**Kick-off memo: butterfly mini quadcopter**

A toy brand that sells online wants a small radio-controlled quadcopter in the shape of a butterfly, for children to fly indoors. It is a cheap product, and we plan 100,000 a year. It travels by parcel, and most returns in this class are for broken propellers or knocks.

**Targets**
- At most 160 x 160 mm in plan and 35 mm high.
- Label and listing: 37 g ready to fly, 3.7 V, 9 W in hover, 6 minutes of flight.
- Control out to 20 m.
- The wings glow, so that it can be followed in a dim room.
- Flying again within a minute of running flat, without tools and with no more than 20 N of hand force.
- A full charge in 45 minutes.
- In a slow flight into a flat wall, the propellers must not touch the wall.
- Pressing a corner inward with 8 N, or upward with 5 N, must not push anything into a turning propeller.
- It survives drops from 1 m onto a wooden floor.
- A customer can change a propeller by hand and see which one goes where.
- EN 71-1 and EN IEC 62115 apply. A child must not reach a lithium cell without a tool.

**It must work with**
- Our 2.4 GHz handset.
- Our USB charging lead for one lithium cell: 4.2 V, 0.6 A, ending in a right-angle GNB27 header with two 1.0 mm pins at 2.7 mm pitch.

**The maker**
We mould small plastic toys and assemble them by hand. Our moulds open and shut in one direction, without slides. General walls below about 0.7 mm don't fill reliably. The assembly line doesn't solder inside housings.

## Design

## What six minutes at 37 g asks for

Flight time, mass and width pull against each other, so I settle rotors and cell first. My mass estimate comes to 42 g, and I size for that: 10.5 g of thrust per rotor in hover, and about twice that for control.

| Choice | Taken | Alternative | Why it loses |
|---|---|---|---|
| Propeller | 60 mm, on a 68 mm square | 45 mm | Induced power goes with 1/diameter: 9 W x 60/45 = 12 W, and 1.11 Wh lasts 5.6 min |
| | | 70 mm | With the same gaps the aircraft is 164 mm wide |
| Cell | 0.3 Ah | 0.2 Ah | 0.74 Wh / 8.9 W = 5.0 min |
| Energy | Pack that slides off | Cell fixed inside | A charge takes at least 0.3 Ah / 0.6 A = 30 min, not one minute |
| Guard | Bumper at each corner | Full ring round each rotor | Four rings of the bar's section weigh about 4 g before any spokes; the bumpers weigh 3.6 g in all. That is mass alone; fingers call for rings after all |

The wings are open outlines, so most of the rotor wash passes through them. Each is a hollow band, 4.9 mm thick at its crown, that carries wires and lights.

## Rotors without gears

| Each rotor | Needed | Available |
|---|---|---|
| Hover | 0.65 mN m at 14,300 rpm | 0.8 mN m lasting |
| Flat out | 1.2 mN m at 19,500 rpm | 1.2 mN m, in bursts |
| Thrust | 10.5 g in hover | 21 g |

A 7 x 16 mm coreless motor covers hover directly, so it needs no gears. Four rotors give 84 g, twice the weight. With rotor rings that falls to 84 / 46 = 1.8 times, and hover takes 0.65 x 46/42 = 0.71 mN m, still under the lasting 0.8. With 3 g of spokes it would be 0.76, too close to trust to an estimate, so the motors' heat must be measured with the rings on. Flat out each motor draws 1.65 A against 1.1 A lasting, so full throttle is for short climbs. The motor's own bushes carry the propeller.

Each can is pressed into four ribs with a 6.9 mm bore and stops on their ends. Air enters the pod's mouth, passes between the ribs, and leaves by a window in the foot and two holes below.

## Keeping walls and knocks off the blades

The bars reach 72 mm from the centre line and the blade tips 64 mm, so a flat wall meets the bars with 8 mm to spare. Each stem runs under the blades, then rises outside them, about 5 mm from the tips. Three pegs in hollow posts take side load. A claw near the root stops an upward blow from levering the bumper off.

## A pack that goes in under the propellers

The blades sweep over the pack's corners. Its top is at 17.55 mm and the blades there come down to about 22.5 mm. To pass over the header, whose top is at 11.4 mm, the nib of the pack's catch must rise 3.6 mm from 7.8 mm. I allow a 4 mm lift, which leaves about 0.9 mm under the blades.

The pack is set down 5 mm behind its place and pushed toward the head. Four rails pass under the deck's edges, the connector mates, and a sprung tongue drops into the deck. Three screws close the cover, so the cell needs a tool. The live contacts lie 0.8 mm behind the socket's face.

The charging lead's header enters the same tunnel from below. The 9.5 mm in front of the socket has room for that right-angle header in both uses.

## Pieces, and what the moulds ask of them

At 100,000 a year every plastic piece justifies a mould. Without slides, each undercut needs a straight way in for a blade of the mould. Hence the windows over the cover's hooks, the slots over the tray's rails and the eye over each bumper's claw.

| Piece | Material | Process | Reason |
|---|---|---|---|
| Frame, back shell | PP, translucent green | Injection moulding, parted at the seam | Light, tough, lets the LEDs shine through |
| Battery cover | ABS, smoked | Injection moulding | Stiff roof over the cell |
| Battery tray | PP, smoked | Injection moulding | Its catch must flex |
| Bumpers (4) | PC, smoked | Injection moulding | Stiff and tough in a thin stem |
| Propellers (2 + 2) | PP | Injection moulding | Light, and bends before it breaks |
| Flight board | FR-4, 0.6 mm | Etched, placed, reflowed | Carries the controller, gyro, receiver and motor switches |
| Light strips (2) | FR-4, 0.4 mm | Etched, placed, reflowed | Follow the band as one piece |
| Cell pad | Foam | Die cut | Gives way as the cell swells |

Frame, back shell and tray have 0.7 mm general walls, because mass is the hardest target. The cover has 0.9 mm and the bumper stems 1 mm.

## Current, wires and bought parts

The pack gives 2.4 A in hover and 6.7 A flat out. The cell allows 0.3 Ah x 25 = 7.5 A, and the GNB27 connector 9 A. The slide switch is rated for only 0.5 A, so it works the gate of a MOSFET that passes the pack's current. Switching off therefore cuts the motors too.

Motors and strips end in two-pole plugs of 1.25 mm pitch, so nothing is soldered inside a housing. The motors' leads lie in slots in the frame's ribs, above the light strips, which shut them in. No wire crosses a wing opening. The aerial is about a quarter wave, 300 / 2.4 / 4 = 31 mm, and runs along the belly into the head.

All 17 screws are one size, 1.4 x 4 mm.

## Building it, and mending it

1. Press the motors into the frame from below.
2. Fit the finished flight board, plug in the motors and press their leads into the slots.
3. Lay in the light strips and plug them in.
4. Fit the back shell and drive ten wing screws and four board screws from above.
5. Press on the bumpers, then the propellers.
6. Build the pack separately and slide it on.

A raised triangle or two dots on each propeller match the sign on the wing beside its pod. Only friction holds the propeller on its shaft, so that a hand can pull it off. Fourteen screws open the aircraft once the pack is off.

## Check against the brief

| Target | Verdict |
|---|---|
| 160 x 160 x 35 mm | Met: 144 x 144 x 29.7 mm over the bumpers; declared as 150 x 150 x 30 |
| 37 g | Missed: about 42 g by estimate, and about 46 g with rotor rings, before their spokes. The specification keeps 37 g as the target. Question to the toy brand: may label and listing give the weighed mass and the measured power instead? |
| 3.7 V, 9 W | 3.7 V met. 9 W missed with the rotor rings: hover takes 2.4 A x 3.7 V = 8.9 W at 42 g, but 8.9 W x (46/42)^1.5 = 10.2 W at 46 g |
| 6 minutes | In doubt with the rotor rings. Steady hover at 42 g gives 0.3 Ah / 2.4 A = 7.5 min to empty, so 6 min uses 80%; at 46 g it gives 0.3 Ah / 2.75 A = 6.5 min, so 6 min uses 92%. With 3 g of spokes it would be 7.5 min x (42/49)^1.5 = 5.95 min, a miss, so rings and spokes together must stay well under 7 g. Flight with many climbs is shorter, and to be tested |
| 20 m control | To be tested with the brief's handset, whose radio protocol the receiver must first be matched to |
| Glowing wings | A strip in each band; brightness to be tested |
| Flying again in a minute, 20 N | To be tested, and only possible with a second, charged pack, so each box must hold two, at the cost of one more cell and housing (the model has only one so far); I estimate 10 to 15 N to draw the pack back |
| 45-minute charge | To be tested; 30 min is the floor, and the current tapers near full. 0.6 A into 0.3 Ah is a 2C charge: the cell's maker must confirm it, or another cell be chosen |
| Propellers off a flat wall | Met: 8 mm |
| 8 N inward, 5 N upward | To be tested; I estimate 3.4 mm left at 10 N and 6 N, with the frame taken as rigid and without rotor rings. Rings as wide as the bar leave each blade at most (68 - 60 - 2 x 2.1) / 2 = 1.9 mm between neighbours, so both loads must be worked out again and tried with them on |
| 1 m drops | To be tested, and again in the parcel, whose packing isn't designed yet |
| Propeller change by hand | Signs provided; pull-off force to be tested |
| EN 71-1, EN IEC 62115 | Missed while the rotors' sides are open to fingers. The rest is to be tested; the cell is behind screws |
| Moulds without slides | Met as drawn: a blade reaches the cover's hooks, the tray's rails and the bumpers' claws straight through their openings. The rings and the moved catch must allow the same |
| 0.7 mm walls | General walls are drawn at 0.7 mm, right on the limit with nothing left for tolerance, so the maker must work out their filling before the moulds are cut. The catch's tip (0.55 mm) and the propellers' edges (0.58 mm) are thinner and need mould trials |
| No soldering in housings | Met: motors and strips plug in, the cell comes with its socket soldered on, and the aerial belongs to the finished board |
| Cheap product | Not costed; moulds, parts and labour must be priced before release, with the second pack and the rings |

Trade-offs; the first two each need a change before release, which the model below doesn't have yet:
- The corner bumpers leave the rotors' sides open to fingers. The controller cuts the motors within half a second when one draws its stall current of 2.9 A; its firmware is separate work. It acts only after the blow, so a ring at blade height has to close each rotor's side, with its spokes clear of the pack's way out.
- The catch leaves only about 0.6 mm under the cell as it lifts, so a badly swollen cell will jam it, with the pack's screws out of reach underneath. Getting such a cell out is therefore missed. The catch has to move out from under the cell, which may lengthen the pack. Behind the cell it must find room among the connector's tunnel, the rear rails and the board's screws, and its windows in the deck and its holding force must be worked out again.
- The connector's housing sizes must be confirmed on samples before the tray's mould is cut.

design.py (build123d, millimetres) builds the pieces and their assembly, and ends with product, the parts list, where each made piece names the folder of its shop programs. Its other words: bodies: what moves as one, the first standing still; joins: how the copies of a body hold; joints: a tree, each at 0 in the pose drawn; holds_by: the pair that keeps a setting, or hand, or load; lifts_off: kept on by its weight, or free to be pulled out; stops: copies that meet at the end of a range; followers: pushed along until they touch; cables: drawn only; order: each copy with the way it comes from, and how far; show: about six seconds of the product at work; limbs: a latch, tab or flap that bends as part of its piece; yearly: how many are made in a year; spec: the ratings, loads, sizes and flows of such a product; drives: what moves each axis; balances: it walks, flies, swims or balances. Part 1 of 2:

FILE: design.py
"""Butterfly mini quadcopter: two hollow wing outlines, four direct-drive rotors, and a smoked battery pack that slides on."""

import math
from functools import cache
from itertools import accumulate

from build123d import *


# Layout. The head points to +y; tables give the right half, and the left is its mirror image.
ROTOR = 34  # the rotors stand on a square of twice this
SEAM = 3  # height of the seam between frame and back shell
WALL = 0.7  # frame, back shell and battery tray
DRAFT, SHUT_OFF = 1, 3  # degrees: on walls, and where one half of a mould shuts on the other
LEAD_IN = 0.3
SIDES = (1, -1)
# Corner: signs of x and y, angle of the blades, hand (1 turns anticlockwise seen from above)
CORNERS = {"front left": (-1, 1, 141, 1), "front right": (1, 1, 225, -1), "rear right": (1, -1, 252, 1), "rear left": (-1, -1, 195, -1)}

# Wing band: a point on its outer edge and the one opposite on its inner edge, once round the wing
BAND = [
    ((8, -10), (16, -10)), ((8.2, 3), (16.5, 3)), ((8.8, 15), (18.2, 12.5)), ((11, 22.5), (20.3, 19)),
    ((15.5, 29.3), (23.2, 24.3)), ((21.5, 35.5), (27.5, 29.3)), ((29, 40.8), (33.5, 33.7)), ((38, 44.8), (41, 37)),
    ((47, 47.2), (48, 38.5)), ((55, 47.9), (53, 38.6)), ((62, 46.5), (55.8, 38.1)), ((66.2, 41.2), (56.8, 37.2)),
    ((65.5, 35), (56.1, 35.8)), ((61.7, 30.2), (53.8, 33.2)), ((59, 27.3), (51, 28.8)), ((58.5, 24.8), (50.4, 23.5)),
    ((60.4, 20.5), (52.6, 18)), ((62.8, 14), (54.5, 13.4)), ((62.2, 7.2), (54.1, 10.2)), ((58, 3.4), (51.3, 8.4)),
    ((53.8, 1.9), (46, 6.5)), ((51.8, 0.7), (41.7, 1.8)), ((52.5, -1.2), (43.4, -3.8)), ((55.5, -5.5), (47.4, -8.8)),
    ((58.2, -12.5), (50.1, -14.5)), ((58.5, -21), (50.1, -20.5)), ((55.6, -29.5), (47.7, -26.8)), ((49.6, -37.5), (43.2, -32.6)),
    ((42, -44.3), (37.8, -37.5)), ((33.5, -48.5), (31.8, -40.5)), ((25, -49.4), (26, -41.2)), ((17, -46.3), (21.5, -39.2)),
    ((11, -40.3), (18.6, -35)), ((8.4, -32), (17, -29)), ((8, -21), (16.2, -20)),
]
BAND_RISE = 2.9  # crown of the frame's half above the seam
BAND_DROP = 2  # crown of the back shell's half below it
# A raised sign on each propeller, and the same on the band beside its pod, says where it goes:
# a triangle stands for the letter A and two dots for B
SIGN_AT, SIGN_ON_BLADE = {1: (16.8, 23.5), -1: (21.8, -43.4)}, 7.5  # front and rear pod; radius
SIGN_TRIANGLE, SIGN_DOT, SIGN_DOT_PITCH, SIGN_H = 1.8, 1.4, 1.5, 0.2
SUNK = 0.17  # share of its height by which a dome's widest line lies past the seam; this gives the rim its draft

# Body
HEAD, HEAD_RISE = (19.5, 11, 9.1, 2.5), 4.2  # y of its middle, half width, half length, fullness; crown
TAIL, TAIL_RISE = (-33, 7, 12.7, 2.1), 4
END_DROP = 2.6  # head and tail on the back shell
DECK = 8.4  # top of the deck that carries the battery pack
DECK_LESS = 1.1  # the body's walls stand so far inside the pack's outline
SPINE_W, DECK_VENT, DECK_BAR = 6.6, (-11.9, -1.2), 2.6  # between the deck's windows; y of the middle pair; the bar behind it
KEEL_FROM, KEEL_PLAY = 17, 0.25  # a cross of ribs stiffens the deck, clear of the board
BELLY_EDGE = 1.8
BELLY_VENT, BELLY_VENTS, BELLY_VENT_PITCH, BELLY_VENT_Y = (18, 2.6), 10, 4, -21.6
BELLY_GATE = 8  # this vent is left out, for the sprue
ANTENNA = [(4.6, 26.8), (7, 37), (13.7, 48.5)]  # root, middle, ball
ANTENNA_ROOT, ANTENNA_TIP, BALL = 2.9, 2.1, 5
BALL_CORE = 2.6

# Screws: 1.4 x 4, thread forming
SCREW_D, SCREW_L, SCREW_HEAD, SCREW_HEAD_H = 1.4, 4, 2.7, 1.15
PILOT, PILOT_DEPTH, CLEAR_HOLE = 1.1, 4.6, 1.6  # the depth counts from under the head
WING_SCREWS = [(23.2, 33.9), (62.6, 42.3), (50.4, 1.7), (45.5, -38.3), (17.4, -37.3)]
BOSS_D, BOSS_TOP, BOSS_RECESS = 5, 6.5, 3
SCREW_SEAT, FLANGE = 5.6, 0.8
PILLAR_D, PILLAR_PLAY, PILLAR_SPIGOT = 3, 0.2, 0.8  # the back shell's screw pillars enter sockets in the bosses

# Motor: coreless, 7 x 16, shaft 1
MOTOR_D, MOTOR_L, SHAFT_D, SHAFT_OUT, MOTOR_NOSE = 7, 16, 1, 5, 2.5
MOTOR_FACE = SEAM + MOTOR_L
MOTOR_LEAD_D, LEAD_D, LEAD_PITCH = 0.8, 0.6, 1.25  # the motors' leads; those of lights and aerial
MOTOR_END_PLAY = 0.1  # over the pins that back it up

# Pod
POD_D, POD_TOP_D, POD_LIP, POD_MOUTH = 11.3, 10.6, 0.8, 5.8
FOOT_D, FOOT_TOP = 13.6, 5.8
POD_BORE, POD_RIBS, POD_RIB_W, POD_RIB_L = 6.9, 4, 0.95, 11  # crush ribs without draft grip the can
# Cooling air enters the mouth, passes over the can and between the ribs, and leaves by the foot's window and two holes in the cup
POD_AIR, CUP_VENT_D, CUP_VENT_ANGLE = 0.6, 2.4, 150  # gap between can and lip; the holes, from the leads' way
POD_TOP = MOTOR_FACE + POD_AIR + POD_LIP
POD_VENT_W, POD_VENT_TOP = 2.4, 7.4
POD_VENT_ANGLE = {1: -105, -1: 140}  # front and rear pod
LEAD_WAY, LEAD_WAY_W = {1: 190, -1: -105}, 2.2  # the way that the leads leave the front and the rear pod
POST_R, POST_ANGLE, POST_D, POST_TOP, LOBE_D = 7.7, 101, 3.4, 12, 4.8  # three hollow posts carry a bumper
POST_CORE, PEG_D, PEG_L = 2.2, 2, 5.5
PEG_PLAY, PEG_RIB_W, PEG_PRESS, PEG_DRAFT = 0.06, 0.3, 0.1, 0.6  # only four narrow ribs press, so that the posts don't split
KEEPER_W, KEEPER_END, KEEPER_TOP, KEEPER_T = 5.4, 12.8, 7, 0.9  # a low box on the band takes the bumper's claw

# Bumper: three long pegs take the side loads, and a claw under the stem's eye keeps it down when the bar is struck.
BUMPER_WALL = 1
COLLAR_GAP, COLLAR_W, COLLAR_H, CAP_D, CAP_H = 0.25, 1.2, 2.4, 4.4, 2.8
CAP_CORE, COLLAR_BLEND = 2.3, [(4.9, 4.7), (6.9, 3.7), (9.8, 3.1)]  # the caps are hollow from above; the stem flares into the collar
STEM = [(6, 3.1), (20, 3.5), (37.8, 2.3), (40.7, 5.2)]  # radius, half width
STEM_KNEE, STEM_KNEE_R, STEM_NECK, STEM_NECK_R = 34.5, 14, 39.6, 1.5  # the stem runs under the blades, and rises to the bar well clear of their tips
STEM_EDGE_W, STEM_EDGE_ROOT_H, STEM_EDGE_H = (1.1, 1.05, 1.3), 2.6, 0.6  # raised edges, which fall toward the bar
STEM_RIB_W, STEM_RIB_H, STEM_FORK, STEM_RIB_END = 1.2, 0.4, 21, 38.5
STEM_EYE, STEM_EYE_R, EYE_DRAFT = (1.8, 2.5), 12, 2.1
CLAW_T, CLAW_BARB, CLAW_NOSE, CLAW_PLAY = 1.2, 0.6, 1.25, 0.1
CLAW_CATCH = KEEPER_TOP - KEEPER_T - CLAW_PLAY
CLAW_FACE = STEM_EYE_R - STEM_EYE[0] / 2 + (POST_TOP - CLAW_CATCH) * math.tan(math.radians(EYE_DRAFT))  # radius of the barb's root
BAR_R, BAR_ARC_R, BAR_HALF_ANGLE, BAR_W = 41.75, 38, 19.7, 2.1  # from the rotor; its own radius, angle and width
BAR_Z, BAR_H, BAR_END_H = 27.4, 2.3, 1.4

# Propeller
PROP_D, BLADE_Z, BLADE_T, BLADE_EDGE, CAMBER = 60, 23.9, 0.76, 0.58, 0.035
# Radius, leading edge, trailing edge, blade angle. The angles give a pitch of 25
BLADE = [(0, 2.85, -2.85, 0), (3, 2.95, -2.9, 13), (6, 3.35, -3.1, 20), (9, 3.85, -3.5, 19), (15, 4.95, -4.2, 14),
         (21, 5.5, -4.7, 11), (25, 5.3, -4.5, 9.5), (28, 4.4, -3.7, 8.5), (31, 2.3, -1.7, 8)]
HUB_D, HUB_TOP, HUB_DIMPLE, HUB_DIMPLE_DEPTH = 5, 26, 1, 0.6
HUB_STUB_D, HUB_FOOT = 3.2, 20.3
HUB_BORE, HUB_FLATS = 1.1, 0.9  # a square bore with round corners: its flats crush on the shaft

# Battery pack: a cover on a tray
COVER_WALL = 0.9
COVER_W, COVER_FRONT, COVER_REAR, COVER_CORNER = 31.6, 20.5, -34.8, 5
COVER_RIM, COVER_TOP, COVER_SHOULDER = 11, 17.3, 3.6
COVER_SLOPE, COVER_REAR_TOP = -23, 14.5  # the roof falls from this y to this height at the rear
NOSE_W, NOSE_REAR, NOSE_CORNER, NOSE_TOP = 15.6, -37.8, 3.6, 13.4
SLOT_PITCH, SLOT_ROWS, SLOT_L, SLOT_W = 8.1, (7.5, -10), 11, 1.6
REED_X, REED_FROM, REED_TO, REED_W, RELIEF = (2.7, 5.4, 10.8), 13.5, -22.5, 0.9, 0.25
THUMB_W, THUMB_Y = 16, 15
PACK_SCREWS = [(0, 21), (12.7, -31.7), (-12.7, -31.7)]
PACK_SEAT = COVER_RIM - COVER_WALL
COVER_BOSS_D, COVER_BOSS_TOP, COVER_BOSS_FLARE, HEAD_NOTCH_D, HEAD_NOTCH_Z = 3.8, 15.7, 2.8, 5.6, 6.4
TEE_Y, TEE_W, TEE_KNOB, TEE_FOOT = -26, 11, 1.5, 12.8
HOOK_Y, HOOK_W, HOOK_PAD = -8.7, 6, 0.25
HOOK_BARB, HOOK_PLAY = 0.6, 0.1
HOOK_CATCH = PACK_SEAT - HOOK_PLAY

# Tray. The pack is set down PACK_TRAVEL behind its place and pushed toward the head: four rails run under the deck's edges,
# the socket enters the header, and a catch drops into the deck. A thumb on the cover's pad draws it back
FLOOR, PACK_TRAVEL = DECK + WALL, 5
RAIL_X, RAIL_YS, RAIL_L, RAIL_T, RAIL_TOE, RAIL_PLAY, RAIL_LEAD = 12.7, (14, -19.5), 5, 0.9, 1, 0.15, 0.2  # x of the shank's outer face, y of the middles
CATCH_ROOT, CATCH_TIP, CATCH_W, CATCH_T, CATCH_SLIT = 17, 7.4, 10, 1.1, 1  # a tongue in the floor
CATCH_TAPER = 8  # its top falls over this length to the floor's level at the tip, so that it lifts clear of a swollen cell
CATCH_FOOT, CATCH_PRESS = DECK + 0.15, 0.05  # its underside is clear of the deck; its nib presses the pack against its stops
CATCH_Y, CATCH_NIB, CATCH_HOLD, CATCH_LEAD = 7.7, (3.6, 0.6), 60, 30  # the nib's rear foot, its width and height, and its two slopes
TRAY_VENT_X, TRAY_VENT_YS, TRAY_VENT = 9.1, (11.5, 1, -9.5, -20), (4, 8.7)
LOCATOR_PLAY, LOCATOR_H, LOCATOR_LEAD = 0.12, 1.3, 0.7  # ribs that lead the cover onto the tray

# Cell: pouch 32 x 20 x 6, with its side seams, and its protection board laid flat behind it under foam tape
CELL_L, CELL_W, CELL_T, CELL_SEAM, CELL_FRONT = 32, 20, 6, 1.5, 17.8
WRAP_L, WRAP_W, WRAP_T, CELL_BOARD = 9.8, 22, 1, (25, 7.5, 2.6)
PAD, PAD_CORNER, PAD_Y = (10, 16, 2), 2, -2.5  # soft foam tape, squeezed by a third: it holds the cell against the roof and lets it swell
CELL_Z = COVER_TOP - COVER_WALL - CELL_T
CELL_REAR = CELL_FRONT - CELL_L - WRAP_L
CELL_PLAY, WRAP_PLAY = 0.4, 0.2
CELL_GUIDES = [(CELL_W / 2 + CELL_SEAM + CELL_PLAY, 8), (CELL_BOARD[0] / 2 + CELL_PLAY, -15)]  # faces of the ribs beside the pouch and its board
CELL_STOP_X, GUIDE_T, GUIDE_L = 7.5, 0.85, 2.4  # x of the ribs before it

# Battery connector, GNB27: two 1.0 bullet pins at 2.7 pitch in a keyed shroud. Its socket is in the pack; the solder cups show through the cover
POLE_X, POLE_Z, BULLET_D, BULLET_L, BULLET_HOLE = 1.35, 9.4, 1, 3.2, 1.3
CONTACT_D, CONTACT_REAR, CONTACT_SUNK = 1.4, -35.4, 0.8  # the live ends lie behind the socket's face
JACK_W, JACK_H, JACK_FACE, JACK_NOSE, JACK_KEY, GRIP_W, GRIP_L = 5.6, 2.8, -24.8, 4.7, 0.7, 6.8, 2.5
SHROUD_T, SHROUD_PLAY, SHROUD_L, MATED, HEADER_L = 0.5, 0.1, 3.7, 3.5, 6.5
HEADER_MOUTH = JACK_FACE - MATED
HEADER_Y = HEADER_MOUTH + (SHROUD_L + HEADER_L) / 2  # of its solder pins
TUNNEL_W, TUNNEL_TOP, TUNNEL_ROOF, TUNNEL_FRONT, JACK_PLAY = 7.7, 11.7, 0.8, -15.3, 0.15  # the header, or the charging plug, lies in a tunnel under the tray
TUNNEL_REAR = HEADER_MOUTH - 0.2
TROUGH_Z = POLE_Z - JACK_H / 2 - WALL  # underside of the trough that holds the socket
TROUGH_W = GRIP_W + 2 * (JACK_PLAY + WALL)

# Flight board, parts facing down. Four screws from the deck clamp it between the frame and the back shell's pillars
BOARD_Z, BOARD_T = 5.7, 0.6
BOARD_W, BOARD_FRONT, BOARD_REAR, TONGUE_W, TONGUE_REAR, BOARD_CORNER = 26, 11, -24, 19.6, -32.2, 1
BOARD_SCREWS, BOARD_PEG, BOARD_PEG_D = [(11, 1.6), (7.6, -29.8)], (11, DECK_VENT[0] - DECK_BAR / 2), 1.4
BOARD_SEAT = BOARD_Z + BOARD_T + WALL
SOCKET_W, SOCKET_L, SOCKET_H, SOCKET_PIN_TO_MOUTH, SOCKET_HOLE = 4.25, 5.5, 3.5, 4.45, 0.5  # PicoBlade 53048, 1.25 pitch
PLUG_W, PLUG_L, PLUG_H, PLUG_IN, PLUG_GRIP = 3.3, 4, 2.6, 3, 0.04
SOCKET_INNER, SOCKET_OUTER = 4.6, 10.1
# x of each socket, and the way that its mouth faces along y
SOCKETS = {"front left": (-SOCKET_INNER, 1), "front right": (SOCKET_INNER, 1), "rear right": (SOCKET_OUTER, -1),
           "rear left": (-SOCKET_OUTER, -1), "left light": (-SOCKET_OUTER, 1), "right light": (SOCKET_OUTER, 1)}
SWITCH_Y, SWITCH, SWITCH_PITCH, SWITCH_HOLE = -28.8, (8.5, 3.7, 3.5), 2.5, 0.9
LEVER, LEVER_TRAVEL, DISH_DEPTH = (2, 1.5, 2), 2, 1.3
PIN_L = 1.2  # pins are cropped to this, so that none reaches the deck or the pack
AERIAL, AERIAL_HOLE = (-11.4, -3.4), 0.5

# Light strip: a narrow board along the band, LEDs facing down
STRIP = [(16.5, 22.5), (20.7, 27.3), (25.6, 31.5), (28.8, 36.6), (35, 40.1), (43, 42.2), (52, 43.2), (57.6, 42.2),
         (60.4, 38.6), (59.3, 33.9), (55.7, 29), (54.5, 24), (56.7, 18.5), (58.7, 12.5), (57.3, 7.8), (52.6, 5.7),
         (48, 4.3), (46.3, 0.8), (48.3, -3.4), (51.8, -8), (54.2, -14.5), (54.3, -21), (51.4, -28), (46.6, -33),
         (42.7, -36.7), (39, -41.3), (33, -44.5), (26, -45.3), (20.5, -43.4)]
STRIP_W, STRIP_T, STRIP_PLAY = 3, 0.4, 0.15
STRIP_SEATS = (8, 41, 75, 121, 166)  # along the strip
STRIP_PADS_AT, STRIP_PADS_APART, STRIP_HOLE = 1.4, 1.1, 0.4  # for its leads, from the front end
REST_D = 1.2  # pins that back up the strips and the motors

# Ways of the wires. The motors' leads lie side by side in snug slots in the frame's ribs. The strips shut them in,
# and they stay above the seam, away from the back shell's pins and pillars.
LEAD_Z, LEAD_SLOT_TOP = 4.1, 4.6
# Out of the front and the rear pod: distance from the rotor's axis, height. The front leads rise between the can and the strip's edge
POD_ROUTES = {1: [(-0.6, SEAM + 0.4), (1.5, 2), (3.5, 2.4), (5.1, 3.8), (7.3, LEAD_Z + 0.2)],
              -1: [(-0.6, SEAM + 0.4), (1.8, 1.8), (4.5, 2.4), (7.2, LEAD_Z)]}
LEAD_COMB = ((13.1, -36.3), 112)  # place and direction of one more rib, behind the strip's end
MOTOR_ROUTES = {1: [(24.6, 30.6), (22, 28.3), (16.5, 22.5), (13.8, 19), (11.6, 17.4), (8.2, 16.6), (5.2, 14.6)],
                -1: [(31.9, -42.4), (31, -43.9), (28.4, -44.9), (25.4, -45.2), (20.5, -43.6), (15.6, -40.2), LEAD_COMB[0], (11.2, -30.5)]}
LIGHT_ROUTE = [(17.4, 23.6, SEAM - LEAD_D / 2), (15, 20.7, 2.7), (11.6, 16.6, 3)]
CELL_ROUTE, CELL_LEAD_D = [(9.8, CELL_REAR, 14), (7.6, -28, 12.9), (4.4, -32, 11.9), (POLE_X + 0.6, -34, POLE_Z + 0.9)], 1.2
AERIAL_ROUTE = [(*AERIAL, BOARD_Z), (-9.5, -1.8, 2.6), (-6.5, 4, 1.4), (-1.5, 12, 1.4), (0, 18, 1.8), (0, 25, 2.8)]


def both(points):
    """The points of the right half, and their mirror images."""
    return [(s * p[0], *p[1:]) for s in SIDES for p in points]


def polar(r, angle, about=(0, 0)):
    return about[0] + r * math.cos(math.radians(angle)), about[1] + r * math.sin(math.radians(angle))


def stud(at, d, z0, z1, draft=DRAFT):
    """A drafted round, d across at z0 and narrowing toward z1."""
    far = d / 2 - abs(z1 - z0) * math.tan(math.radians(draft))
    return Solid.make_cone(d / 2, far, abs(z1 - z0), Plane((at[0], at[1], z0), z_dir=(0, 0, z1 - z0)))


def block(at, width, length, z0, z1, corner=0, turn=0, draft=DRAFT, shift=0):
    """A drafted block, width by length at z0 and narrowing toward z1, where it is shifted along x."""
    lean, ends = abs(z1 - z0) * math.tan(math.radians(draft)), []
    for x, z, less in ((at[0], z0, 0), (at[0] + shift, z1, lean)):
        with BuildSketch(Plane((x, at[1], z), x_dir=polar(1, turn), z_dir=(0, 0, 1))) as end:
            Rectangle(width - 2 * less, length - 2 * less)
            if corner:
                fillet(end.vertices(), corner - less)
        ends.append(end.sketch.wire())
    return Solid.make_loft(ends, ruled=True)


def peg(at):
    """A peg under one of the bumper's caps, with four crush ribs and a lead-in.."""
    root, tip = POST_TOP + 0.1, POST_TOP - PEG_L
    with BuildPart() as pin:
        add([block(at, 2 * PEG_D, PEG_RIB_W + 0.1, root, tip, turn=turn, draft=PEG_DRAFT) for turn in (0, 90)])
        add(stud(at, PEG_D + PEG_PRESS, root, tip, PEG_DRAFT), mode=Mode.INTERSECT)
        add(stud(at, PEG_D - PEG_PLAY, root, tip, PEG_DRAFT))
        add(Solid.make_cone(PEG_D / 2 - LEAD_IN, PEG_D / 2 - LEAD_IN + PEG_L + 0.2, PEG_L + 0.2, Plane((*at, tip))), mode=Mode.INTERSECT)
    return pin.part


def sign(hand, on):
    """A raised triangle for the anticlockwise hand, two dots for the other, on this plane."""
    with BuildPart() as raised:
        with BuildSketch(on.offset(-SIGN_H)):
            if hand > 0:
                RegularPolygon(SIGN_TRIANGLE, 3, rotation=90)
            else:
                with GridLocations(0, SIGN_DOT_PITCH, 1, 2):
                    Circle(SIGN_DOT / 2)
        extrude(amount=2 * SIGN_H, taper=30)
    return raised.part


def mirrored(shape):
    return shape.mirror(Plane.YZ)


def inset(points, by):
    """The corners of a closed clockwise outline, moved inward."""
    ring = [Vector(p) for p in points]
    ways = [(b - a).normalized() + (c - b).normalized() for a, b, c in zip(ring[-1:] + ring, ring, ring[1:] + ring[:1])]
    return [p + Vector(w.Y, -w.X).normalized() * by for p, w in zip(ring, ways)]


def band(rise, wall=0):
    """The right wing's band as a dome over the seam (under it, if rise is negative); with a wall, the room inside."""
    outer, inner = inset([o for o, _ in BAND], wall), inset([i for _, i in BAND], -wall)
    middle = [(Vector(o) + Vector(i)) / 2 for o, i in BAND]
    run = [0, *accumulate((b - a).length for a, b in zip(middle, middle[1:] + middle[:1]))]
    height, contours = rise * (1 + SUNK) - math.copysign(wall, rise), []
    for k in range(11):
        angle = math.radians(17.7 * k)
        z, across = SEAM - SUNK * rise + height * math.sin(angle), (1 - math.cos(angle)) / 2
        contours.append(Wire([Edge.make_spline([o + (i - o) * across + Vector(0, 0, z) for o, i in zip(outer, inner)], periodic=True, parameters=run)]))
    return Solid.make_loft(contours)


def dome(y, a, b, fullness, rise, wall=0):
    """Head or tail: a dome on an oval, with a small flat crown; with a wall, the room inside."""
    height = rise * (1 + SUNK) - math.copysign(wall, rise)
    oval = [[math.copysign(abs(v) ** (2 / fullness), v) for v in polar(1, 22.5 * k + 11.25)] for k in range(16)]
    levels = [(SEAM - SUNK * rise + height * math.sin(t), math.cos(t)) for t in (math.radians(13 * k) for k in range(7))]
    return Solid.make_loft([Wire([Edge.make_spline([Vector((a - wall) * f * u, y + (b - wall) * f * v, z) for u, v in oval], periodic=True)]) for z, f in levels])


def body_plan(less, z):
    """The pack's outline at height z, without its nose, drawn in by less."""
    with BuildSketch() as plan:
        with Locations((0, (COVER_FRONT + COVER_REAR) / 2)):
            Rectangle(COVER_W - 2 * less, COVER_FRONT - COVER_REAR - 2 * less)
        fillet(plan.vertices().group_by(Axis.Y)[0], COVER_CORNER - less)
    return Pos(0, 0, z) * plan.sketch


def nose(less, z):
    """The pack's rear nose, drawn in by less, from the rim to height z."""
    return block((0, NOSE_REAR + less + 5), NOSE_W - 2 * less, 10, COVER_RIM, z, corner=NOSE_CORNER - less, draft=SHUT_OFF)


def pods():
    """The right wing's two pods: centre, sign of y, and the direction of the bumper."""
    return [((ROTOR, end * ROTOR), end, 45 * end) for end in SIDES]


def posts():
    """The right wing's bumper posts: place, direction from the pod, and whether it stands beside the band, on a lobe."""
    return [(polar(POST_R, way + turn, at), way + turn, turn == -POST_ANGLE or (end < 0 and turn != 0))
            for at, end, way in pods() for turn in (-POST_ANGLE, 0, POST_ANGLE)]


@cache
def strip_line():
    return Edge.make_spline([Vector(p) for p in STRIP])


def on_strip(along, across=0):
    """The point so far along the right strip's middle line and so far to the left of it, and the line's direction there."""
    line = strip_line()
    way = line % (along / line.length)
    angle = math.degrees(math.atan2(way.Y, way.X))
    return polar(across, angle + 90, tuple(line @ (along / line.length))), angle


def strip_seats():
    """Place and direction of the right strip where it is held."""
    return [on_strip(along) for along in STRIP_SEATS]


def pod_skin():
    with BuildPart() as pod:
        with BuildSketch(Plane.XZ) as half:
            Polygon((0, SEAM - 1), (FOOT_D / 2 + 0.05, SEAM - 1), (FOOT_D / 2 - 0.1, FOOT_TOP - 0.2), (POD_D / 2, FOOT_TOP + 0.3), (POD_TOP_D / 2, POD_TOP), (0, POD_TOP), align=None)
            fillet([v for v in half.vertices() if v.X > 1 and v.Y > SEAM and abs(v.X - POD_D / 2) > 0.01], 0.6)
        revolve(axis=Axis.Z)
    return pod.part


def pod_room():
    """Inside a pod: ribs grip the can and stop it short of the lip, and their lower ends lead it in.."""
    foot, lead_in, lip = FOOT_D / 2 - WALL - 0.05, MOTOR_FACE - POD_RIB_L, MOTOR_FACE + POD_AIR
    with BuildPart() as room:
        with BuildSketch(Plane.XZ):
            Polygon((0, SEAM - 2), (foot + 0.1, SEAM - 2), (foot - 0.05, FOOT_TOP - 1), (POD_D / 2 - WALL, FOOT_TOP - 0.4), (POD_TOP_D / 2 - WALL, lip), (0, lip), align=None)
        revolve(axis=Axis.Z)
        for k in range(POD_RIBS):
            angle = 360 * k / POD_RIBS
            add(block(polar(POD_D / 2 - 1, angle), 4, POD_RIB_W, lip + 0.1, lead_in, turn=angle, draft=0.6), mode=Mode.SUBTRACT)
        with BuildSketch(Plane.XZ):
            bore, stop = POD_BORE / 2, POD_MOUTH / 2 - 0.05
            Polygon((0, lead_in - 0.5), (bore + 1, lead_in - 0.5), (bore, lead_in + 1.5), (bore, MOTOR_FACE), (stop + 0.02, MOTOR_FACE), (stop, lip), (0, lip), align=None)
        revolve(axis=Axis.Z)
    return room.part


def radial(at, way, inner, outer, width, z0, z1, **shape):
    """A drafted block between two radii, on a line that leaves the point at in this direction."""
    return block(polar((inner + outer) / 2, way, at), outer - inner, width, z0, z1, turn=way, **shape)


def deck_windows():
    """The deck's openings: for the pack's rails, its catch and its trough, for the header, and for air.."""
    edge, spine, nib = RAIL_X + RAIL_PLAY, SPINE_W / 2, CATCH_NIB[0] / 2 + 0.2
    front, rear = ((y - RAIL_L / 2 - PACK_TRAVEL, y + RAIL_L / 2) for y in RAIL_YS)  # the front window's ends stop the rails
    sides = [(spine, edge, *front), (DECK_BAR / 2, edge, *DECK_VENT)]
    sides += [(edge - 1, edge + RAIL_TOE + 0.05, y - less, y + RAIL_L + RAIL_PLAY) for (y, _), less in ((front, 0), (rear, RAIL_PLAY))]  # the toes go in here
    middle = [(-edge, edge, rear[0] - RAIL_PLAY, DECK_VENT[0] - DECK_BAR)]
    middle += [(-nib, nib, y + CATCH_PRESS, y + 2.3) for y in (CATCH_Y, CATCH_Y - PACK_TRAVEL)]  # the nib lies in these, locked and open
    found = [block(((x0 + x1) / 2, (y0 + y1) / 2), x1 - x0, y1 - y0, DECK + 0.1, DECK - WALL, draft=SHUT_OFF) for x0, x1, y0, y1 in sides + middle]
    channel = block((0, (rear[0] + COVER_REAR) / 2), TROUGH_W + 0.6, rear[0] - COVER_REAR + 1, DECK + 0.1, TROUGH_Z - RAIL_PLAY, draft=SHUT_OFF)
    return [*found, *map(mirrored, found[:len(sides)]), channel]


@cache
def frame_skin():
    """The frame's outside, with the recesses and windows that the cavity forms."""
    with BuildPart() as wing:
        add(band(BAND_RISE))
        add([Pos(at) * pod_skin() for at, _, _ in pods()])
        for at, angle, on_lobe in posts():
            web = block(polar(-POST_D / 2 - 0.2, angle, at), 2, 1.6, SEAM - 1, POST_TOP - 0.5, turn=angle)
            add([stud(at, POST_D + 0.3, SEAM - 1, POST_TOP, 0.7), web] + [stud(at, LOBE_D, SEAM - 1, FOOT_TOP - 0.8, 3)] * on_lobe)
        for at in WING_SCREWS:
            boss = stud(at, BOSS_D + 0.1, SEAM - 1, BOSS_TOP, 2)
            add(boss.fillet(0.35, [boss.edges().sort_by(Axis.Z)[-1]]))
        for at, end, way in pods():
            add(radial(at, way, POST_R + 0.9, KEEPER_END, KEEPER_W, SEAM - 1, KEEPER_TOP, corner=0.9))
            add(radial(at, way, POST_R + POST_D / 2 + 0.1, CLAW_FACE + CLAW_PLAY + 0.05, STEM_EYE[1] + 0.3, KEEPER_TOP + 0.1, KEEPER_TOP - KEEPER_T, draft=SHUT_OFF), mode=Mode.SUBTRACT)
            add(radial(at, LEAD_WAY[end], POD_D / 2, FOOT_D / 2 + 2.5, LEAD_WAY_W + 2 * WALL + 0.1, SEAM - 1, LEAD_SLOT_TOP + WALL))  # a duct over the leads
        for at, _, _ in posts():  # the sockets of the bumper's pegs
            add([stud(at, PEG_D, POST_TOP + 0.1, POST_TOP - PEG_L - LEAD_IN, PEG_DRAFT), stud(at, PEG_D + 0.5, POST_TOP + 0.05, POST_TOP - 0.5, 30)], mode=Mode.SUBTRACT)
        add([stud(at, BOSS_RECESS, BOSS_TOP + 0.1, SCREW_SEAT, 3) for at in WING_SCREWS], mode=Mode.SUBTRACT)
        add([stud(at, POD_MOUTH, POD_TOP + 0.1, POD_TOP - POD_LIP, 5) for at, _, _ in pods()], mode=Mode.SUBTRACT)
    with BuildPart() as skin:
        extrude(body_plan(DECK_LESS - 0.05, SEAM - 1), DECK - SEAM + 1, taper=DRAFT)
        add([dome(*HEAD, HEAD_RISE), dome(*TAIL, TAIL_RISE)])
        add([wing.part, mirrored(wing.part)])
        split(bisect_by=Plane.XY.offset(SEAM))
        add([sign(hand, Plane((sx * SIGN_AT[sy][0], SIGN_AT[sy][1], SEAM + BAND_RISE - 0.1))) for sx, sy, _, hand in CORNERS.values()])
        add(stud(PACK_SCREWS[0], HEAD_NOTCH_D, DECK + 0.1, HEAD_NOTCH_Z, 3), mode=Mode.SUBTRACT)  # round the pack's front boss
        add([stud(at, BOSS_RECESS + 0.1, DECK + 0.1, BOARD_SEAT, 3) for at in both(BOARD_SCREWS)], mode=Mode.SUBTRACT)
        add(deck_windows(), mode=Mode.SUBTRACT)
    return skin.part


@cache
def frame_room():
    """All that the core forms in the frame: channels, pods and board bay, less their bosses and ribs.."""
    socket_top, board_top = SCREW_SEAT - FLANGE, BOARD_Z + BOARD_T
    seats = strip_seats()
    with BuildPart() as wing:
        add(band(BAND_RISE, WALL))
        add([stud(at, BOSS_D - 0.3, BOSS_TOP, socket_top - PILLAR_SPIGOT) for at in WING_SCREWS], mode=Mode.SUBTRACT)
        add([block(at, WALL + 0.1, 11, SEAM + BAND_RISE, SEAM + 0.1, turn=angle) for at, angle in [*seats, LEAD_COMB]], mode=Mode.SUBTRACT)
        add([block(at, 2, STRIP_W + 2 * STRIP_PLAY, SEAM - 0.2, SEAM + STRIP_T + 0.05, turn=angle) for at, angle in seats])
        add([block(at, 1.2, 2 * MOTOR_LEAD_D + 0.05, SEAM - 0.1, LEAD_SLOT_TOP, turn=angle) for at, angle in (seats[0], seats[-1], LEAD_COMB)])
        add([stud(at, PILLAR_D + PILLAR_PLAY, SEAM - 0.7, socket_top) for at in WING_SCREWS])
        add([stud(at, CLEAR_HOLE + 0.05, socket_top - 0.1, SCREW_SEAT) for at in WING_SCREWS])
        add([stud(at, POST_CORE, SEAM - 0.7, POST_TOP - PEG_L - LEAD_IN) for at, _, _ in posts()])
        add([stud(at, LOBE_D - 2 * WALL - 0.2, SEAM - 0.7, FOOT_TOP - 0.8 - WALL, 3) for at, _, on_lobe in posts() if on_lobe])
        for at, end, way in pods():
            add(Pos(at) * pod_room())
            add(block(polar(POD_D / 2 - 0.7, POD_VENT_ANGLE[end], at), 2, POD_VENT_W, SEAM - 0.7, POD_VENT_TOP, turn=POD_VENT_ANGLE[end]))
            add(radial(at, LEAD_WAY[end], POD_D / 2 - 1, FOOT_D / 2 + 2, LEAD_WAY_W, SEAM - 0.7, LEAD_SLOT_TOP))
            add(radial(at, way, POST_R + POST_D / 2 + 0.1, KEEPER_END - WALL + 0.05, STEM_EYE[1] + 0.9, SEAM - 0.7, KEEPER_TOP - KEEPER_T))
    with BuildPart() as room:
        extrude(body_plan(DECK_LESS + WALL - 0.07, SEAM - 2), DECK - WALL - SEAM + 2, taper=DRAFT)
        add([dome(*HEAD, HEAD_RISE, WALL), dome(*TAIL, TAIL_RISE, WALL)])
        add([wing.part, mirrored(wing.part)])
        add(stud(PACK_SCREWS[0], HEAD_NOTCH_D + 2 * WALL, DECK, HEAD_NOTCH_Z - WALL, 3), mode=Mode.SUBTRACT)
        # The board seats on four screw bosses, and two pegs locate it
        add([stud(at, BOSS_RECESS + 2 * WALL + 0.1, DECK, board_top, 2) for at in both(BOARD_SCREWS)], mode=Mode.SUBTRACT)
        add([stud(at, BOARD_PEG_D + 0.1, DECK, BOARD_Z + 0.1) for at in both([BOARD_PEG])], mode=Mode.SUBTRACT)
        keel, keel_to = board_top + KEEL_PLAY, BOARD_PEG[1] - 0.5
        add(block((0, (KEEL_FROM + keel_to) / 2), WALL + 0.1, KEEL_FROM - keel_to, DECK - WALL + 0.01, keel), mode=Mode.SUBTRACT)
        add(block((0, BOARD_SCREWS[0][1]), 2 * BOARD_SCREWS[0][0], WALL + 0.2, DECK, keel), mode=Mode.SUBTRACT)
        add([stud(at, CLEAR_HOLE + 0.05, board_top - 0.1, BOARD_SEAT) for at in both(BOARD_SCREWS)])
    return room.part


@cache
def make_frame():
    with BuildPart() as frame:
        add(frame_skin())
        add(frame_room(), mode=Mode.SUBTRACT)
    return frame.part


def antenna():
    """The right antenna: a curved, tapering stalk with a ball."""
    stalk = Edge.make_three_point_arc(*[Vector(x, y, SEAM) for x, y in ANTENNA])
    with BuildPart() as feeler:
        for t in (0, 0.25, 0.5, 0.75, 1):
            with BuildSketch(Plane(stalk @ t, x_dir=(0, 0, 1), z_dir=stalk % t)):
                Circle((ANTENNA_ROOT + (ANTENNA_TIP - ANTENNA_ROOT) * t) / 2)
        loft()
        with Locations(stalk @ 1):
            Sphere(BALL / 2)
        add(block((0, HEAD[0]), 2 * HEAD[1], 2 * HEAD[2] - 0.1, SEAM, SEAM + BALL, draft=SHUT_OFF), mode=Mode.SUBTRACT)  # it comes out from under the head
        add(stud(ANTENNA[-1], BALL_CORE, SEAM - BALL / 2, SEAM, 3), mode=Mode.SUBTRACT)  # cored from the back
    return feeler.part


def rests():
    """Pins in the back shell, under the strips and the motors, and the pillars of the board's screws.."""
    found = [stud(at, REST_D, SEAM - BAND_DROP + WALL / 2, SEAM) for at, _ in strip_seats()]
    found += [stud(polar(MOTOR_D / 2 - 0.2, LEAD_WAY[end] + 90 * s, at), REST_D, WALL / 2, SEAM - MOTOR_END_PLAY) for at, end, _ in pods() for s in SIDES]
    found += [stud(at, PILLAR_D + 0.15, WALL / 2, BOARD_Z) for at in BOARD_SCREWS]
    return found + [mirrored(p) for p in found]


def cup(less=0):
    """Under a pod: the cup that closes it, and on which the aircraft stands.."""
    with BuildPart() as dish:
        add(stud((0, 0), FOOT_D + 0.1 - 2 * less, SEAM + 1 + less, less, 3))
        fillet(dish.edges().sort_by(Axis.Z)[0], BELLY_EDGE - less)
    return dish.part


def belly(less=0):
    with BuildPart() as tub:
        extrude(body_plan(DECK_LESS + less, SEAM + 1 + less), less - SEAM - 1 - less, taper=DRAFT)
        fillet(tub.edges().group_by(Axis.Z)[0], BELLY_EDGE - less)
    return tub.part


def dish(more=0):
    """The finger dish round the switch's lever.."""
    return block((0, SWITCH_Y), 10 + 2 * more, 6 + 2 * more, -0.1, DISH_DEPTH + more, corner=2 + more, draft=30)


@cache
def back_skin():
    """The back shell's outside, with its antennae and all that stands past the seam."""
    pillar_top = SCREW_SEAT - FLANGE
    with BuildPart() as wing:
        add(band(-BAND_DROP))
        add([Pos(at) * cup() for at, _, _ in pods()])
    with BuildPart() as skin:
        add(belly())
        add([dome(*HEAD, -END_DROP), dome(*TAIL, -END_DROP)])
        add([wing.part, mirrored(wing.part)])
        split(bisect_by=Plane.XY.offset(SEAM), keep=Keep.BOTTOM)
        pillars = [stud(at, PILLAR_D, SEAM, end) for at in both(WING_SCREWS) for end in (pillar_top - LEAD_IN, SCREW_SEAT - PILOT_DEPTH - WALL)]
        pillars += [stud(at, PILLAR_D - 0.1, pillar_top - LEAD_IN, pillar_top, 35) for at in both(WING_SCREWS)]
        add([antenna(), mirrored(antenna()), *pillars, *rests()])
        vents = [block((0, BELLY_VENT_Y + k * BELLY_VENT_PITCH), *BELLY_VENT, -0.1, WALL, corner=0.8, draft=SHUT_OFF) for k in range(BELLY_VENTS) if k != BELLY_GATE]
        holes = [polar(MOTOR_D / 2 - 0.2, LEAD_WAY[end] + s * CUP_VENT_ANGLE, at) for at, end, _ in pods() for s in SIDES]
        add([*vents, *(stud(at, CUP_VENT_D, -0.1, WALL, SHUT_OFF) for at in both(holes)), dish()], mode=Mode.SUBTRACT)
    return skin.part


@cache
def back_room():
    """All that the core forms in the back shell.."""
    with BuildPart() as wing:
        add(band(-BAND_DROP, WALL))
        for at, end, _ in pods():
            add(Pos(at) * cup(WALL))
            add(radial(at, LEAD_WAY[end], POD_D / 2 - 1, FOOT_D / 2 + 2, LEAD_WAY_W, SEAM + 0.7, SEAM - 0.6))
    with BuildPart() as room:
        add(belly(WALL))
        add([dome(*HEAD, -END_DROP, WALL), dome(*TAIL, -END_DROP, WALL)])
        add([wing.part, mirrored(wing.part)])
        split(bisect_by=Plane.XY.offset(SEAM), keep=Keep.BOTTOM)
        roots = [stud(at, PILLAR_D + 0.15, 0, SEAM) for at in both(WING_SCREWS)]
        add([dish(WALL), antenna(), mirrored(antenna()), *roots, *rests()], mode=Mode.SUBTRACT)
        add([stud(at, PILOT, BOARD_Z + 0.1, 2 * WALL, 0.5) for at in both(BOARD_SCREWS)])
        add(block((0, SWITCH_Y), LEVER[0] + LEVER_TRAVEL + 1, LEVER[1] + 1, SEAM, DISH_DEPTH, draft=SHUT_OFF))
        add([stud(at, PILOT, SCREW_SEAT, SCREW_SEAT - PILOT_DEPTH, 0.5) for at in both(WING_SCREWS)])
    return room.part


@cache
def make_back_shell():
    with BuildPart() as back:
        add(back_skin())
        add(back_room(), mode=Mode.SUBTRACT)
    return back.part


def hood(less=0):
    """The cover's outside; drawn in by a wall, its inside."""
    top, rear = COVER_TOP - less, COVER_REAR - 1
    with BuildPart() as main:
        extrude(body_plan(less, COVER_RIM), COVER_TOP, taper=DRAFT)
        with BuildSketch(Plane.YZ):
            with BuildLine():
                Polyline((rear, COVER_REAR_TOP - less * 1.1), (rear, 0), (COVER_FRONT + 1, 0), (COVER_FRONT + 1, top), (COVER_SLOPE, top))
                TangentArc((COVER_SLOPE, top), (rear, COVER_REAR_TOP - less * 1.1), tangent=(-1, 0))
            make_face()
        extrude(amount=COVER_W, both=True, mode=Mode.INTERSECT)
        front = main.faces().sort_by(Axis.Y)[-1]
        roof = [e for f in main.faces() if f.normal_at().Z > 0.5 for e in f.edges()]
        fillet([e for e in roof if e not in front.edges() and abs(e.center().Y - COVER_SLOPE) > 0.01], COVER_SHOULDER - less)
        fillet(main.faces().sort_by(Axis.Y)[-1].edges().filter_by(lambda e: e.center().Z > COVER_RIM + 0.1), 1.1 - less)
    with BuildPart() as whole:
        add(nose(less, NOSE_TOP - less))
        fillet(whole.edges().group_by(Axis.Z)[-1], 1.5 - less)
        add(main.part)
    return whole.part


def hook(side):
    """A barb under the cover's rim: it slides down its 30 degree lead-in and catches under a ledge of the tray.."""
    inside, catch = COVER_W / 2 - COVER_WALL, HOOK_CATCH
    with BuildPart() as barb:
        with BuildSketch(Plane.XZ.offset(-HOOK_Y)):
            Polygon((inside + 0.15, DECK), (COVER_W / 2 + HOOK_PAD - 0.05, DECK), (COVER_W / 2 + HOOK_PAD, COVER_RIM), (inside + 0.1, COVER_RIM), (inside + 0.1, catch),
                    (inside - HOOK_BARB, catch), (inside - HOOK_BARB, catch - 0.25), align=None)
        extrude(amount=HOOK_W / 2 - 0.2, both=True)
    return barb.part if side > 0 else mirrored(barb.part)


def hook_window(side):
    """The way of the mould's blade through the roof, down to a hook's catch."""
    return block((side * (COVER_W / 2 - COVER_WALL - 0.85), HOOK_Y), 2, HOOK_W + 1, COVER_TOP, HOOK_CATCH, draft=SHUT_OFF, shift=0.35 * side)


@cache
def cover_skin():
    """The cover's outside, with the slots and the windows over its hooks."""
    front = PACK_SCREWS[0]
    with BuildPart() as skin:
        add(hood())
        boss = stud(front, COVER_BOSS_D, COVER_RIM, COVER_BOSS_TOP)
        add(boss.fillet(0.8, [boss.edges().sort_by(Axis.Z)[-1]]))
        add(block((0, COVER_FRONT - 0.1), COVER_BOSS_FLARE * math.sqrt(2), COVER_BOSS_FLARE * math.sqrt(2), COVER_RIM, COVER_BOSS_TOP - 0.9, corner=1.2, turn=45))  # it flares into the wall
        add([block((s * (COVER_W / 2 + HOOK_PAD - 1), HOOK_Y), 2, HOOK_W + 2.4, COVER_RIM, COVER_TOP - 2.4) for s in SIDES])
        add([hook(s) for s in SIDES])
        add([block((s * x, (REED_FROM + REED_TO) / 2), REED_W, REED_FROM - REED_TO, COVER_TOP - 0.1, COVER_TOP + RELIEF, draft=30) for s in SIDES for x in REED_X])
        add(block((0, (THUMB_Y + COVER_FRONT - 1.4) / 2), THUMB_W, COVER_FRONT - 1.4 - THUMB_Y, COVER_TOP - 0.1, COVER_TOP + RELIEF, corner=1.9, draft=30))
        slots = [block((k * SLOT_PITCH, y), SLOT_W, SLOT_L, COVER_TOP + 0.1, COVER_TOP - COVER_WALL, corner=0.75, draft=SHUT_OFF) for k in (-1, 0, 1) for y in SLOT_ROWS]
        add([*slots, *map(hook_window, SIDES)], mode=Mode.SUBTRACT)
    return skin.part


@cache
def cover_room():
    """All that the core forms in the cover."""
    rib, grip = COVER_WALL + 0.1, JACK_FACE - JACK_NOSE
    with BuildPart() as room:
        add(hood(COVER_WALL))
        # The T-rib lies over the tunnel's open end; its stem holds the socket down and parts the two leads
        add([block((0, TEE_Y), TEE_W - TEE_KNOB, rib, COVER_TOP, TEE_FOOT, draft=0.7), *(stud(at, TEE_KNOB, COVER_TOP, TEE_FOOT) for at in both([((TEE_W - TEE_KNOB) / 2, TEE_Y)]))], mode=Mode.SUBTRACT)
        add([block((0, (y + NOSE_REAR) / 2), rib + 0.05, y - NOSE_REAR, COVER_TOP, foot, draft=0.7) for y, foot in ((TEE_Y, TEE_FOOT), (grip + 0.5, COVER_RIM))], mode=Mode.SUBTRACT)
        add([stud(at, COVER_BOSS_D + 0.1, COVER_TOP, COVER_RIM) for at in PACK_SCREWS], mode=Mode.SUBTRACT)
        add([stud(at, PILOT, COVER_RIM - 0.1, PACK_SEAT + PILOT_DEPTH, 0.5) for at in PACK_SCREWS])
        add([stud(at, CLEAR_HOLE, COVER_RIM - 0.1, COVER_RIM + 0.5, 30) for at in PACK_SCREWS])
    return room.part


@cache
def make_cover():
    with BuildPart() as cover:
        add(cover_skin())
        add(cover_room(), mode=Mode.SUBTRACT)
    return cover.part


def tunnel(more=0):
    """The hollow under the tray in which the header, or the charging plug, meets the socket; with more, its walls and roof."""
    # The roof ends before the socket, which is laid in from above
    rear, foot, top = (JACK_FACE + 0.2, FLOOR, TUNNEL_TOP + TUNNEL_ROOF) if more else (TUNNEL_REAR, TROUGH_Z, TUNNEL_TOP)
    return block((0, (rear + TUNNEL_FRONT + more) / 2), TUNNEL_W + 2 * more, TUNNEL_FRONT + more - rear, foot - 0.1, top, draft=2.1)


def locators():
    """Place, direction and length of the ribs that lead the cover on: beside the cell, before it, and at the rear wall. Each ends at the wall."""
    side, front, rear = COVER_W / 2 - COVER_WALL, COVER_FRONT - COVER_WALL, COVER_REAR + COVER_WALL
    right = [((side, y), 0, side - x - 0.3) for x, y in CELL_GUIDES] + [((CELL_STOP_X, front), 90, 1), ((NOSE_W / 2 + 0.8, rear), -90, 1.6)]
    return right + [((-x, y), 180 - way, length) for (x, y), way, length in right]


def cell_ribs():
    """Ribs on the tray round the cell."""
    found = [block(at, GUIDE_T + 0.05, GUIDE_L, FLOOR - 0.1, CELL_Z + CELL_T / 2 + 0.8, draft=0.7) for at in both([(x + GUIDE_T / 2, y) for x, y in CELL_GUIDES])]
    found += [block(at, GUIDE_L, GUIDE_T, FLOOR - 0.1, CELL_Z + 2.5, draft=0.7) for at in both([(CELL_STOP_X, CELL_FRONT + WRAP_PLAY + GUIDE_T / 2)])]
    return found + [block(at, 2, GUIDE_T + 0.05, FLOOR - 0.1, CELL_Z + CELL_T - 2, draft=0.7) for at in both([(TUNNEL_W / 2 + 1.3, CELL_REAR - WRAP_PLAY - GUIDE_T / 2)])]


def catch_nib():
    """Under the tongue's tip: a long slope rides over the deck, and a steep one holds the pack in its place."""
    width, height = CATCH_NIB
    hold, lead = (height / math.tan(math.radians(angle)) for angle in (CATCH_HOLD, CATCH_LEAD))
    with BuildPart() as nib:
        with BuildSketch(Plane.YZ):
            end = CATCH_Y + hold + 0.4 + lead
            Polygon((CATCH_Y - 0.05, CATCH_FOOT), (CATCH_Y, DECK), (CATCH_Y + hold, DECK - height), (end - lead, DECK - height), (end, DECK), (end + 0.2, CATCH_FOOT), align=None)
        extrude(amount=width / 2, both=True)
    return nib.part


def catch_back():
    """The tongue's back stands above the floor at its root, and slopes down to it at the tip.."""
    top = CATCH_FOOT + CATCH_T
    with BuildPart() as back:
        add(block((0, (CATCH_TIP + COVER_FRONT) / 2), CATCH_W - 0.1, COVER_FRONT - CATCH_TIP - 0.1, FLOOR - 0.05, top, draft=SHUT_OFF))
        split(bisect_by=Plane((0, CATCH_TIP, FLOOR), z_dir=(0, FLOOR - top, CATCH_TAPER)), keep=Keep.BOTTOM)
    return back.part

@cache
def tray_skin():
    """The tray's outside, with all that stands past its rim.."""
    toe = DECK - WALL - RAIL_PLAY
    with BuildPart() as skin:
        extrude(body_plan(0, COVER_RIM), DECK - COVER_RIM, taper=DRAFT)
        fillet(skin.edges().group_by(Axis.Z)[0], 0.5)
        add(nose(0, DECK))
        add(stud(PACK_SCREWS[0], BOSS_RECESS + 2 * WALL + 0.2, COVER_RIM, DECK))
        add(block((0, (TUNNEL_REAR + NOSE_REAR + 0.9) / 2), TROUGH_W + 0.1, TUNNEL_REAR - NOSE_REAR - 0.9, DECK + 0.1, TROUGH_Z, draft=2))
        add([block(at, RAIL_T + RAIL_TOE, RAIL_L, DECK + 0.1, toe - RAIL_T) for at in both([(RAIL_X + (RAIL_TOE - RAIL_T) / 2, y) for y in RAIL_YS])])
        add(block((0, (CATCH_TIP + CATCH_ROOT) / 2), CATCH_W + CATCH_SLIT, CATCH_ROOT - CATCH_TIP + CATCH_SLIT, DECK - 0.1, CATCH_FOOT, draft=30), mode=Mode.SUBTRACT)
        add([catch_nib(), tunnel(WALL), *cell_ribs()])
        for at, way, length in locators():
            rib = radial(at, way, -length, -LOCATOR_PLAY, GUIDE_T, COVER_RIM, COVER_RIM + LOCATOR_H)
            add(rib.chamfer(LOCATOR_LEAD, None, [rib.edges().group_by(Axis.Z)[-1].sort_by(Axis((0, 0, 0), polar(1, way)))[-1]]))
        add(tunnel(), mode=Mode.SUBTRACT)
        add([stud(at, BOSS_RECESS + 0.1, DECK - 0.1, PACK_SEAT, 3) for at in PACK_SCREWS], mode=Mode.SUBTRACT)
        # Each of the cover's hooks passes through a notch in the wall, and catches in a pocket under it
        ledge = COVER_W / 2 - COVER_WALL - HOOK_PLAY
        add([block(at, 4, HOOK_W + 0.4, DECK - 0.1, top, draft=SHUT_OFF) for x, top in ((ledge, COVER_RIM + 0.1), (ledge - HOOK_BARB - 0.1, PACK_SEAT)) for at in both([(x + 1.85, HOOK_Y)])], mode=Mode.SUBTRACT)
        slits = [(at, CATCH_SLIT + 0.1, CATCH_ROOT - CATCH_TIP + CATCH_SLIT) for at in both([((CATCH_W + CATCH_SLIT) / 2, (CATCH_ROOT + CATCH_TIP - CATCH_SLIT) / 2)])]
        slits += [((0, CATCH_TIP - CATCH_SLIT / 2), CATCH_W + CATCH_SLIT, CATCH_SLIT)]
        add([block(*slit, DECK - 0.05, FLOOR, draft=SHUT_OFF) for slit in slits], mode=Mode.SUBTRACT)
        add([block(at, *TRAY_VENT, DECK - 0.1, FLOOR, corner=1.2, draft=SHUT_OFF) for at in both([(TRAY_VENT_X, y) for y in TRAY_VENT_YS])], mode=Mode.SUBTRACT)
    return skin.part


@cache
def tray_room():
    """All that the core forms in the tray.."""
    seat, grip = POLE_Z - JACK_H / 2, JACK_FACE - JACK_NOSE
    inside, rear = COVER_W / 2 - COVER_WALL, CONTACT_REAR - 0.6
    with BuildPart() as room:
        extrude(body_plan(WALL, COVER_RIM), FLOOR - COVER_RIM, taper=DRAFT)
        add(nose(WALL, FLOOR))
        add(catch_back(), mode=Mode.SUBTRACT)
        add([stud(at, BOSS_RECESS + 2 * WALL + 0.15, FLOOR - 0.1, COVER_RIM, 2) for at in PACK_SCREWS], mode=Mode.SUBTRACT)
        add([block(at, 4, HOOK_W + 0.4 + 2 * WALL, FLOOR - 0.1, COVER_RIM) for at in both([(inside - HOOK_BARB - WALL + 1.7, HOOK_Y)])], mode=Mode.SUBTRACT)
        add([radial(at, way, -length - 0.05, 0.5, GUIDE_T + 0.1, FLOOR - 0.1, COVER_RIM) for at, way, length in locators()], mode=Mode.SUBTRACT)
        walls = block((0, (grip + JACK_PLAY + TUNNEL_FRONT + WALL) / 2 - 0.05), TUNNEL_W + 2 * WALL - 0.02, TUNNEL_FRONT + WALL - grip - JACK_PLAY, FLOOR - 0.1, COVER_RIM, draft=2.1)
        add([walls, tunnel(WALL), *cell_ribs()], mode=Mode.SUBTRACT)
        # The socket's grip lies between the tunnel's end wall and a rib that also parts the solder cups
        add(block((0, (rear + grip + JACK_PLAY) / 2), GRIP_W + 2 * JACK_PLAY + 0.1, grip + JACK_PLAY - rear, COVER_RIM, seat))
        add(block((0, grip + 0.5), JACK_W + 2 * JACK_PLAY + 0.1, 2, COVER_RIM, seat) - tunnel())
        add(block((0, (NOSE_REAR + grip - GRIP_L - JACK_PLAY) / 2), GUIDE_T + 0.05, grip - GRIP_L - JACK_PLAY - NOSE_REAR, seat - 0.1, COVER_RIM, draft=0.7), mode=Mode.SUBTRACT)
        add([stud(at, CLEAR_HOLE + 0.05, COVER_RIM, PACK_SEAT) for at in PACK_SCREWS])
        blades = [rail_window(y) for y in RAIL_YS]
        add([*blades, *map(mirrored, blades)])
    return room.part


def rail_window(y):
    """The way of the mould's blade through the tray's floor, down to the toe of a right rail, whose front end slopes as a lead-in."""
    toe, front = DECK - WALL - RAIL_PLAY, y + RAIL_L / 2
    with BuildPart() as blade:
        add(block((RAIL_X + RAIL_TOE / 2 + 0.13, y), RAIL_TOE + 0.4, RAIL_L + 0.4, FLOOR + 0.1, toe - 2 * LEAD_IN, draft=2.1))
        with BuildSketch(Plane.YZ):
            Polygon((y - RAIL_L, toe), (y - RAIL_L, 0), (front + 1, 0), (front + 1, toe - 2 * RAIL_LEAD), (front - 1, toe), align=None)
        extrude(amount=COVER_W, both=True, mode=Mode.SUBTRACT)
    return blade.part


@cache
def make_tray():
    with BuildPart() as tray:
        add(tray_skin())
        add(tray_room(), mode=Mode.SUBTRACT)
    return tray.part


def under_stem(at_root=0, at_bar=0):
    """All that lies under the bumper's underside, or under a face that stands so much above it at its two ends. It is round about the bar's centre."""
    back, centre = math.tan(math.atan2(BAR_Z - POST_TOP, STEM_NECK - STEM_KNEE) / 2), BAR_R - BAR_ARC_R
    knee, neck = (STEM_KNEE - centre - back * at_root, POST_TOP + at_root), (STEM_NECK - centre - back * at_bar, BAR_Z + at_bar)
    with BuildPart() as under:
        with BuildSketch(Plane((centre, 0, 0), x_dir=(-1, 0, 0), z_dir=(0, 1, 0))) as side:
            Polygon((0, -20), (80, -20), (80, neck[1]), neck, knee, (0, knee[1]), align=None)
            fillet(side.vertices().sort_by_distance(knee)[0], STEM_KNEE_R - at_root)
            fillet(side.vertices().sort_by_distance(neck)[0], STEM_NECK_R + at_bar)
        revolve(axis=Axis((centre, 0, 0), (0, 0, 1)))
    return under.part


def eye():
    """The way of the mould's blade through the stem, down to the claw's catch."""
    grown = 2 * CAP_H * math.tan(math.radians(EYE_DRAFT))
    return block((STEM_EYE_R, 0), STEM_EYE[0] + grown, STEM_EYE[1] + grown, POST_TOP + CAP_H, CLAW_CATCH, draft=EYE_DRAFT)


def claw():
    """A spring leg under the stem, with a barb that faces the bar: a knock draws it deeper under its keeper.."""
    lean, tip, barb = math.tan(math.radians(EYE_DRAFT)), CLAW_CATCH - CLAW_NOSE, CLAW_FACE + CLAW_BARB
    root, grown = POST_TOP + 0.5, (POST_TOP + 0.5 - CLAW_CATCH) * lean
    with BuildPart() as leg:
        add(radial((0, 0), 0, CLAW_FACE - CLAW_T - grown, barb + grown, STEM_EYE[1] + lean, root, tip, draft=EYE_DRAFT))
        with BuildSketch(Plane.XZ):
            Polygon((barb - 0.75, tip - 0.1), (barb + 0.5, tip - 0.1), (barb + 0.5, CLAW_CATCH - 0.2), (barb, CLAW_CATCH - 0.2), align=None)  # the lead-in
        extrude(amount=STEM_EYE[1], both=True, mode=Mode.SUBTRACT)
    return leg.part
